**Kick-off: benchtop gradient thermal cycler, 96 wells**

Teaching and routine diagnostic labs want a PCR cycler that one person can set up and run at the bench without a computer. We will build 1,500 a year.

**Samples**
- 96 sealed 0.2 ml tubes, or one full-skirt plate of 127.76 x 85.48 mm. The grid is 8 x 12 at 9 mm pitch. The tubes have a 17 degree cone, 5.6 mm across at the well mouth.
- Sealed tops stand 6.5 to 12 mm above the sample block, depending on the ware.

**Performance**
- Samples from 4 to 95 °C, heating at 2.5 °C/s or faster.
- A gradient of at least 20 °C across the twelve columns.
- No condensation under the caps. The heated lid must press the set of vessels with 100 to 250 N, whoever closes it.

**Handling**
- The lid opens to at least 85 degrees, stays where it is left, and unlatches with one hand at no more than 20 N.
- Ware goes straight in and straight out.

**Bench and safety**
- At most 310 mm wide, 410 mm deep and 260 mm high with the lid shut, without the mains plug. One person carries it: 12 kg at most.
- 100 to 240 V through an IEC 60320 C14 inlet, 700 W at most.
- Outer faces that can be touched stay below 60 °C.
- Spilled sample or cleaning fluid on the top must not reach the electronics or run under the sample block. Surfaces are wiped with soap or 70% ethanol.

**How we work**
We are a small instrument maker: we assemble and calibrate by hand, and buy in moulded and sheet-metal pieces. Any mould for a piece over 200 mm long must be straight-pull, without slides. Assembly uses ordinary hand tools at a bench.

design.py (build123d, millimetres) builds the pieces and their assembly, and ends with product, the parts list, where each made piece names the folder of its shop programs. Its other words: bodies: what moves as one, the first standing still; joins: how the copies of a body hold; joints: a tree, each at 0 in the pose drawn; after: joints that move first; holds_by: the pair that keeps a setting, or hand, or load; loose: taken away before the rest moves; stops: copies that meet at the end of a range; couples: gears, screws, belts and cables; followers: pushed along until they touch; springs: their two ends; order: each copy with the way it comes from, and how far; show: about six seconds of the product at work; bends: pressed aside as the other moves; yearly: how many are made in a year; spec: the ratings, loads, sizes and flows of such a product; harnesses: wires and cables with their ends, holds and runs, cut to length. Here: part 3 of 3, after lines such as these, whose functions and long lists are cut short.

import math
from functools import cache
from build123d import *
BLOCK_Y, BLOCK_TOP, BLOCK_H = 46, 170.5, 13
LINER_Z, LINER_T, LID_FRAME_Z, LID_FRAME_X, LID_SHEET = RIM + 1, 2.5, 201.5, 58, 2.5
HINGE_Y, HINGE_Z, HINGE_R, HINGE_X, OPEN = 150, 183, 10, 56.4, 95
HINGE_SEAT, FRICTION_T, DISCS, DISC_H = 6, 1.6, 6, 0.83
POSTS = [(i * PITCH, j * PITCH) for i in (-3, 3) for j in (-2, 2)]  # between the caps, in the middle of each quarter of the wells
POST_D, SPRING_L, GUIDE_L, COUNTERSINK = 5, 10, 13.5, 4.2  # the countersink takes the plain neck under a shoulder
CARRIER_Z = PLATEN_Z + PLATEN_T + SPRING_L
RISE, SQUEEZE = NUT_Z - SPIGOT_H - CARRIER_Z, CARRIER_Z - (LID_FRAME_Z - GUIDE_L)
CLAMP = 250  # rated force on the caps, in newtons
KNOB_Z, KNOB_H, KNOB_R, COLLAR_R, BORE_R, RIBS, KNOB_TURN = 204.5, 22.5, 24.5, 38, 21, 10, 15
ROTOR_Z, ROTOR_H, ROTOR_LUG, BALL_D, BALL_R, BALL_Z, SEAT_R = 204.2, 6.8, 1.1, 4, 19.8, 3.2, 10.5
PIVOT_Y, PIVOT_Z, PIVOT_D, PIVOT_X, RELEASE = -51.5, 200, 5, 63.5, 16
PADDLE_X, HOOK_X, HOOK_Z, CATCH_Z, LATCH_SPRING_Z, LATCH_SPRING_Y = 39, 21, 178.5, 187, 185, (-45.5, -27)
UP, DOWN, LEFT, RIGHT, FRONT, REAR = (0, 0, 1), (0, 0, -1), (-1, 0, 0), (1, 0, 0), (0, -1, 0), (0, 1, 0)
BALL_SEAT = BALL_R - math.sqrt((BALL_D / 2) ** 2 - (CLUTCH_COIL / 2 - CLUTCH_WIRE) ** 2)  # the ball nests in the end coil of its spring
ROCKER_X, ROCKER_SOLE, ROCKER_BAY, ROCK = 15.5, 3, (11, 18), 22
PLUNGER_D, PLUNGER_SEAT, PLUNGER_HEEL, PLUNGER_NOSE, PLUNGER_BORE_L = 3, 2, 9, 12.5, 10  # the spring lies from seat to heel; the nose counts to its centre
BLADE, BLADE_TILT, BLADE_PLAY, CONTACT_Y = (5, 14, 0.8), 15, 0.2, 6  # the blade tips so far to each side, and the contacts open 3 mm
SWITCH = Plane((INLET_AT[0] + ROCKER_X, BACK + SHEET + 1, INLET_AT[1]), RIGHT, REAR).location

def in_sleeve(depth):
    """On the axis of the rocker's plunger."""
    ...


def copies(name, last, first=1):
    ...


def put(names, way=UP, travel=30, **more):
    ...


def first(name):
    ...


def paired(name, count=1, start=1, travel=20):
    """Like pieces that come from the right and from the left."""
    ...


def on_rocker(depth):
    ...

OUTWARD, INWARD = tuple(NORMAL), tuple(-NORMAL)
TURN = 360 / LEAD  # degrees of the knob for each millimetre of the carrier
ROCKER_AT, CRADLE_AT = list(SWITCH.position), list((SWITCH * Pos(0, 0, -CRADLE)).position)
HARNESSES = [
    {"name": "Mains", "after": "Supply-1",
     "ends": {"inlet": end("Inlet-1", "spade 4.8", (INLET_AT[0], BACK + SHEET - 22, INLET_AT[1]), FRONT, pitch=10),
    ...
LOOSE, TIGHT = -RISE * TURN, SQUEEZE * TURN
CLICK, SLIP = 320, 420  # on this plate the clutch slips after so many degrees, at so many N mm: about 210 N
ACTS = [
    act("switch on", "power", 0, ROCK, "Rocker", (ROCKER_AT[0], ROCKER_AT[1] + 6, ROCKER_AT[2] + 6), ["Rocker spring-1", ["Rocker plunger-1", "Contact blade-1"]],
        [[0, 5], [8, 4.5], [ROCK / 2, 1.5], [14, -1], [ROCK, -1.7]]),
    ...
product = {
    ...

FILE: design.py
    "bodies": {
        "frame": ["Chassis-1"],
        "lid": ["Lid frame-1", "Lid cover-1", "Lid liner-1", "Lid seal-1", "Thrust washer-1", "Latch pin-1", "Latch spring-1", *copies("Latch clip", 2), *copies("Carrier guide", 2),
                *copies("Cover screw", 4), *copies("Liner screw", 4), *copies("Screw plug", 8)],
        "paddle": ["Paddle-1"],
        "nut": ["Drive nut-1", "Clutch rotor-1", "Rotor clip-1", *copies("Clutch spring", 2)],
        "ball 1": ["Clutch ball-1"], "ball 2": ["Clutch ball-2"],
        "knob": ["Knob-1", "Detent ring-1"],
        "carrier": ["Carrier-1", "Lead screw-1"],
        "platen": ["Platen-1", "Lid heater-1", "Insulation-1", "Cut-out-1", "Lid sensor-1", *copies("Platen post", 4), *copies("Platen spring", 4)],
        "plate": ["PCR plate-1"],
        "rocker": ["Rocker-1", "Rocker spring-1"], "plunger": ["Rocker plunger-1"], "blade": ["Contact blade-1"]},
    "joins": [
        *([name, "Chassis-1", "press"] for name in [*copies("Clinch nut", 4), *copies("Small clinch nut", 8), *copies("Standoff", 6), "Earth stud-1", "Earth stud-3"]),
        *([name, "Duct-1", "press"] for name in [*copies("Clinch nut", 8, 5), *copies("Small clinch nut", 16, 13)]),
        *([name, "Rear panel-1", "press"] for name in [*copies("Small clinch nut", 18, 17), "Earth stud-2"]),
        *([name, "Console-1", "press"] for name in [*copies("Standoff", 10, 7), *copies("Small clinch nut", 12, 9)]),
        *([name, "Block-1", "glue"] for name in [*copies("Block sensor", 3), "Thermal fuse-1"]),
        *([name, f"{into}-1", "glue"] for piece, count, into in (("Hinge pin", 2, "Hinge block"), ("Platen post", 4, "Platen"), ("Carrier guide", 2, "Lid frame"))
          for name in copies(piece, count)),  # screwed in with thread locker
        *([name, "Lid heater-1", "glue"] for name in ("Platen-1", "Insulation-1", "Cut-out-1", "Lid sensor-1")),
        *([name, "Lid liner-1", "press"] for name in copies("Screw plug", 8)),
        *([name, "Hinge block-1", "press"] for name in copies("Stop pin", 2)),
        ["Block gasket-1", "Heat sink-1", "glue"], ["Block gasket-2", "Block-1", "glue"], ["Sink sensor-1", "Heat sink-1", "glue"],
        ["Display gasket-1", "Display-1", "glue"], ["Duct gasket-1", "Rear panel-1", "glue"], ["Lid seal-1", "Lid liner-1", "press"],
        *([name, "Chassis-1", "snap"] for name in copies("Grommet", 4)), ["Lead screw-1", "Carrier-1", "weld"]],
    "joints": [
        {"name": "latch", "type": "hinge", "on": "lid", "moves": "paddle", "at": [0, PIVOT_Y, PIVOT_Z], "axis": RIGHT, "range": [0, RELEASE]},
        {"name": "lid", "type": "hinge", "on": "frame", "moves": "lid", "at": [0, HINGE_Y, HINGE_Z], "axis": LEFT, "range": [0, OPEN], "after": {"latch": RELEASE},
         "holds_by": ["Friction washer-1", "Lid frame-1"]},  # 2.2 N m of friction against 1.2 N m of weight
        {"name": "clamp", "type": "hinge", "on": "lid", "moves": "nut", "at": [0, BLOCK_Y, LID_FRAME_Z], "axis": DOWN, "range": [LOOSE, TIGHT]},
        {"name": "carrier", "type": "slide", "on": "lid", "moves": "carrier", "at": [0, BLOCK_Y, CARRIER_Z], "axis": DOWN, "range": [-RISE, SQUEEZE]},
        {"name": "platen", "type": "slide", "on": "carrier", "moves": "platen", "at": [0, BLOCK_Y, CARRIER_Z], "axis": UP, "range": [0, SQUEEZE]},
        {"name": "slip", "type": "hinge", "on": "nut", "moves": "knob", "at": [0, BLOCK_Y, KNOB_Z + 15], "axis": DOWN, "holds_by": ["Clutch ball-1", "Detent ring-1"]},
        *({"name": f"ball {i}", "type": "slide", "on": "nut", "moves": f"ball {i}", "at": [s * BALL_R, BLOCK_Y, ROTOR_Z + BALL_Z], "axis": [s, 0, 0], "range": [-0.9, 0]}
          for i, s in ((1, 1), (2, -1))),
        {"name": "load", "type": "slide", "on": "frame", "moves": "plate", "at": [0, BLOCK_Y, BLOCK_TOP], "axis": UP, "range": [0, 240], "loose": True, "after": {"latch": RELEASE, "lid": OPEN}},
        {"name": "power", "type": "hinge", "on": "frame", "moves": "rocker", "at": ROCKER_AT, "axis": RIGHT, "range": [0, ROCK], "holds_by": ["Rocker plunger-1", "Contact blade-1"]},
        {"name": "plunger", "type": "slide", "on": "rocker", "moves": "plunger", "at": on_rocker(PLUNGER_HEEL), "axis": list(Plane(SWITCH * in_sleeve(0)).z_dir), "range": [-1.3, 0]},
        {"name": "contact", "type": "hinge", "on": "frame", "moves": "blade", "at": CRADLE_AT, "axis": LEFT, "range": [0, 2 * BLADE_TILT]}],
    "stops": [
        {"joint": "lid", "at": OPEN, "between": ["Lid frame-1", "Stop pin-1"]},
        {"joint": "latch", "at": 0, "between": ["Paddle-1", "Lid liner-1"]}, {"joint": "latch", "at": RELEASE, "between": ["Paddle-1", "Lid liner-1"]},
        {"joint": "carrier", "at": -RISE, "between": ["Lead screw-1", "Drive nut-1"]}, {"joint": "carrier", "at": SQUEEZE, "between": ["Carrier-1", "Carrier guide-1"]},
        {"joint": "platen", "at": 0, "between": ["Platen post-1", "Carrier-1"]},
        *({"joint": "power", "at": at, "between": ["Rocker-1", "Inlet-1"]} for at in (0, ROCK)),
        *({"joint": "contact", "at": at, "between": ["Contact blade-1", "Inlet-1"]} for at in (0, 2 * BLADE_TILT))],
    "couples": [{"follows": "carrier", "drive": "clamp", "ratio": 1 / TURN, "between": ["Lead screw-1", "Drive nut-1"], "left": True}],
    "followers": [{"joint": "platen", "between": ["Platen-1", "PCR plate-1"], "toward": -1},
                  *({"joint": f"ball {i}", "between": [f"Clutch ball-{i}", "Detent ring-1"], "toward": 1} for i in (1, 2)),
                  {"joint": "plunger", "between": ["Rocker plunger-1", "Contact blade-1"], "toward": 1},
                  {"joint": "contact", "between": ["Contact blade-1", "Rocker plunger-1"], "toward": 1}],  # the blade tips once the plunger is over the cradle
    "bends": [["Lid seal-1", "Shell-1"]],
    "springs": [
        *({"copy": f"Platen spring-{i}", "from": ["platen", [x, y + BLOCK_Y, CARRIER_Z - SPRING_L]], "to": ["carrier", [x, y + BLOCK_Y, CARRIER_Z]]} for i, (x, y) in enumerate(POSTS, 1)),
        *({"copy": f"Clutch spring-{i}", "from": ["nut", [s * SEAT_R, BLOCK_Y, ROTOR_Z + BALL_Z]], "to": [f"ball {i}", [s * BALL_SEAT, BLOCK_Y, ROTOR_Z + BALL_Z]]}
          for i, s in ((1, 1), (2, -1))),
        {"copy": "Rocker spring-1", "from": ["rocker", on_rocker(PLUNGER_SEAT)], "to": ["plunger", on_rocker(PLUNGER_HEEL)]},
        {"copy": "Latch spring-1", "from": ["paddle", [0, LATCH_SPRING_Y[0], LATCH_SPRING_Z]], "to": ["lid", [0, LATCH_SPRING_Y[1], LATCH_SPRING_Z]]}],
    "order": [
        first("Chassis-1"), put(copies("Clinch nut", 2), DOWN), put(copies("Clinch nut", 4, 3), FRONT), put(copies("Standoff", 6), RIGHT), put(["Earth stud-1", "Earth stud-3"], LEFT),
        put(copies("Small clinch nut", 4)), put(copies("Small clinch nut", 8, 5), FRONT), put("Grommet-2", RIGHT), put("Grommet-3", LEFT), put("Grommet-4"),
        {"group": "thermal module", "steps": [
            first("Heat sink-1"), put("Block gasket-1"), put([*copies("Peltier module", 6), "Sink sensor-1"]),
            {"group": "block", "steps": [first("Block-1"), put("Block gasket-2", DOWN), put([*copies("Block sensor", 3), "Thermal fuse-1"], DOWN)]}, put("@block"),
            *(put(copies("Disc spring", n + 7, n), DOWN, 60) for n in (1, 9, 17)), put(copies("Clamp screw", 8), DOWN, 80)]},
        put("@thermal module", DOWN, 160), put("Block frame-1"), put(copies("Screw M4", 4)), put("Deck gasket-1"),
        put("Keeper-1"), put(copies("Keeper screw", 2), UP, 50),
        {"group": "duct", "steps": [first("Duct-1"), *paired("Small clinch nut", 2, 13, 10), put(copies("Clinch nut", 8, 5))]},
        {"put": ["@duct"], "path": [[0, -2.5, 0], [0, 0, -140]]}, *paired("Duct screw", 2), put("Grommet-1", RIGHT),
        put("Fan-1", DOWN, 80), put("Fan guard-1", DOWN, 60), put(copies("Fan screw", 4), DOWN, 90), put("Supply-1", UP, 150), put(copies("Supply screw", 4), DOWN),
        *(put([f"Earth {name}-1", f"Earth {name}-3"], RIGHT) for name in ("washer", "nut")), put("Power board-1", LEFT, 60), put(copies("Board screw", 6), LEFT, 60),
        {"group": "console", "steps": [
            first("Console-1"), *paired("Small clinch nut", 2, 9), put(copies("Standoff", 10, 7), OUTWARD), put("Display-1", OUTWARD), put(copies("Display screw", 4), INWARD, 80),
            put("Display gasket-1", OUTWARD), put("Control board-1", INWARD, 80), put(copies("Board screw", 10, 7), INWARD, 80)]},
        put("@console", FRONT, 60), *paired("Console screw", 2),  # left slack; once the shell is on, the display is pressed to its pads and they are tightened from below
        put("Shell-1", UP, 200), put(copies("Housing screw", 8, 5), DOWN, 160),
        {"group": "base", "steps": [first("Base-1"), put(copies("Foot", 4), DOWN), put(copies("Foot washer", 4), DOWN), put(copies("Housing screw", 4), DOWN)]},
        put("@base", DOWN, 130), put(copies("Base screw", 4), DOWN),
        put("PCR plate-1", UP, 60),  # the user loads it, with the lid open
        {"group": "lid", "steps": [
            first("Lid frame-1"), put("Thrust washer-1", DOWN), put("Drive nut-1", DOWN, 60),
            {"group": "rotor", "steps": [first("Clutch rotor-1"), *paired("Clutch spring"), *paired("Clutch ball"), put("Detent ring-1")]},
            put("@rotor"), put("Rotor clip-1", FRONT, 80),
            {"group": "platen", "steps": [
                first("Platen-1"), put("Lid heater-1"), put(["Insulation-1", "Cut-out-1", "Lid sensor-1", *copies("Platen spring", 4)]),
                {"group": "carrier", "steps": [first("Carrier-1"), put("Lead screw-1", DOWN)]}, put("@carrier"), put(copies("Platen post", 4), UP, 50)]},
            put("@platen", DOWN, 50), put(copies("Carrier guide", 2), DOWN, 40),
            put("Paddle-1", UP, 50), put("Latch pin-1", RIGHT, 140), put(copies("Latch clip", 2), FRONT), put("Latch spring-1", DOWN),
            {"group": "hinge", "steps": [first("Hinge block-1"), *paired("Stop pin")]}, put("@hinge", DOWN, 50), put(copies("Friction washer", 2), UP),
            *paired("Friction washer", 1, 3), *paired("Hinge washer"),
            *(step for n in range(DISCS) for step in paired("Hinge spring", 1, 2 * n + 1)), *paired("Hinge pin", travel=30),
            {"group": "liner", "steps": [first("Lid liner-1"), put("Lid seal-1", DOWN)]}, put("@liner", DOWN, 70), put(copies("Liner screw", 4), DOWN, 60),
            put("Knob-1"),
            put("Lid cover-1", UP, 80), put(copies("Cover screw", 4), DOWN, 60), put(copies("Screw plug", 8), DOWN)]},
        {"put": ["@lid"], "path": [[0, 3.2, 0], [0, 0, 80]]}, put(copies("Lock washer", 2), REAR), put(copies("Hinge screw", 2), REAR),
        {"group": "rear", "steps": [
            first("Rear panel-1"), put(copies("Small clinch nut", 18, 17), FRONT), put("Earth stud-2", REAR),
            put(["Inlet-1", "Rocker-1", "Rocker spring-1", "Rocker plunger-1", "Contact blade-1"], REAR, 40), put(copies("Inlet screw", 2), REAR),
            put("Duct gasket-1", FRONT), put("Earth washer-2", FRONT), put("Earth nut-2", FRONT)]},  # washer and nut go on after the earth wire's ring, while the panel is held off
        put("@rear", REAR, 60), put(copies("Panel screw", 4), REAR)],
    "harnesses": HARNESSES,
    "spec": {"size": [280, 370, None], "volts": 230, "watts": 600, "hot": {"Lid heater-1": 110, "Block-1": 105}, "range_c": [4, 105], "wetted": ["PCR plate-1"], "meets": ["water"],
             "mates": [["Block-1", "tube 0.2 hole"], ["Block-1", "pitch 9"], ["PCR plate-1", "SBS plate"], ["PCR plate-1", "wells 96"]],
             "work": [{"drive": "clamp", "by": "hand", "out": "carrier", "travel": RISE + SQUEEZE, "newtons": CLAMP}],
             "loads": [{"on": "Platen-1", "newtons": CLAMP, "way": UP}, {"on": "Block-1", "newtons": CLAMP, "way": DOWN}], "acts": ACTS},
    "show": [
        {"move": {"power": ROCK}, "seconds": 0.2}, {"move": {"clamp": -720}, "seconds": 0.8}, {"move": {"latch": RELEASE}, "seconds": 0.3}, {"move": {"lid": OPEN}, "seconds": 1.1},
        {"move": {"load": 40}, "seconds": 0.6}, {"move": {"load": 0}, "seconds": 0.6}, {"move": {"lid": 0}, "seconds": 1.1}, {"move": {"latch": 0}, "seconds": 0.2},
        {"move": {"clamp": CLICK}, "seconds": 1.2}, {"light": True, "seconds": 0.6}],
}
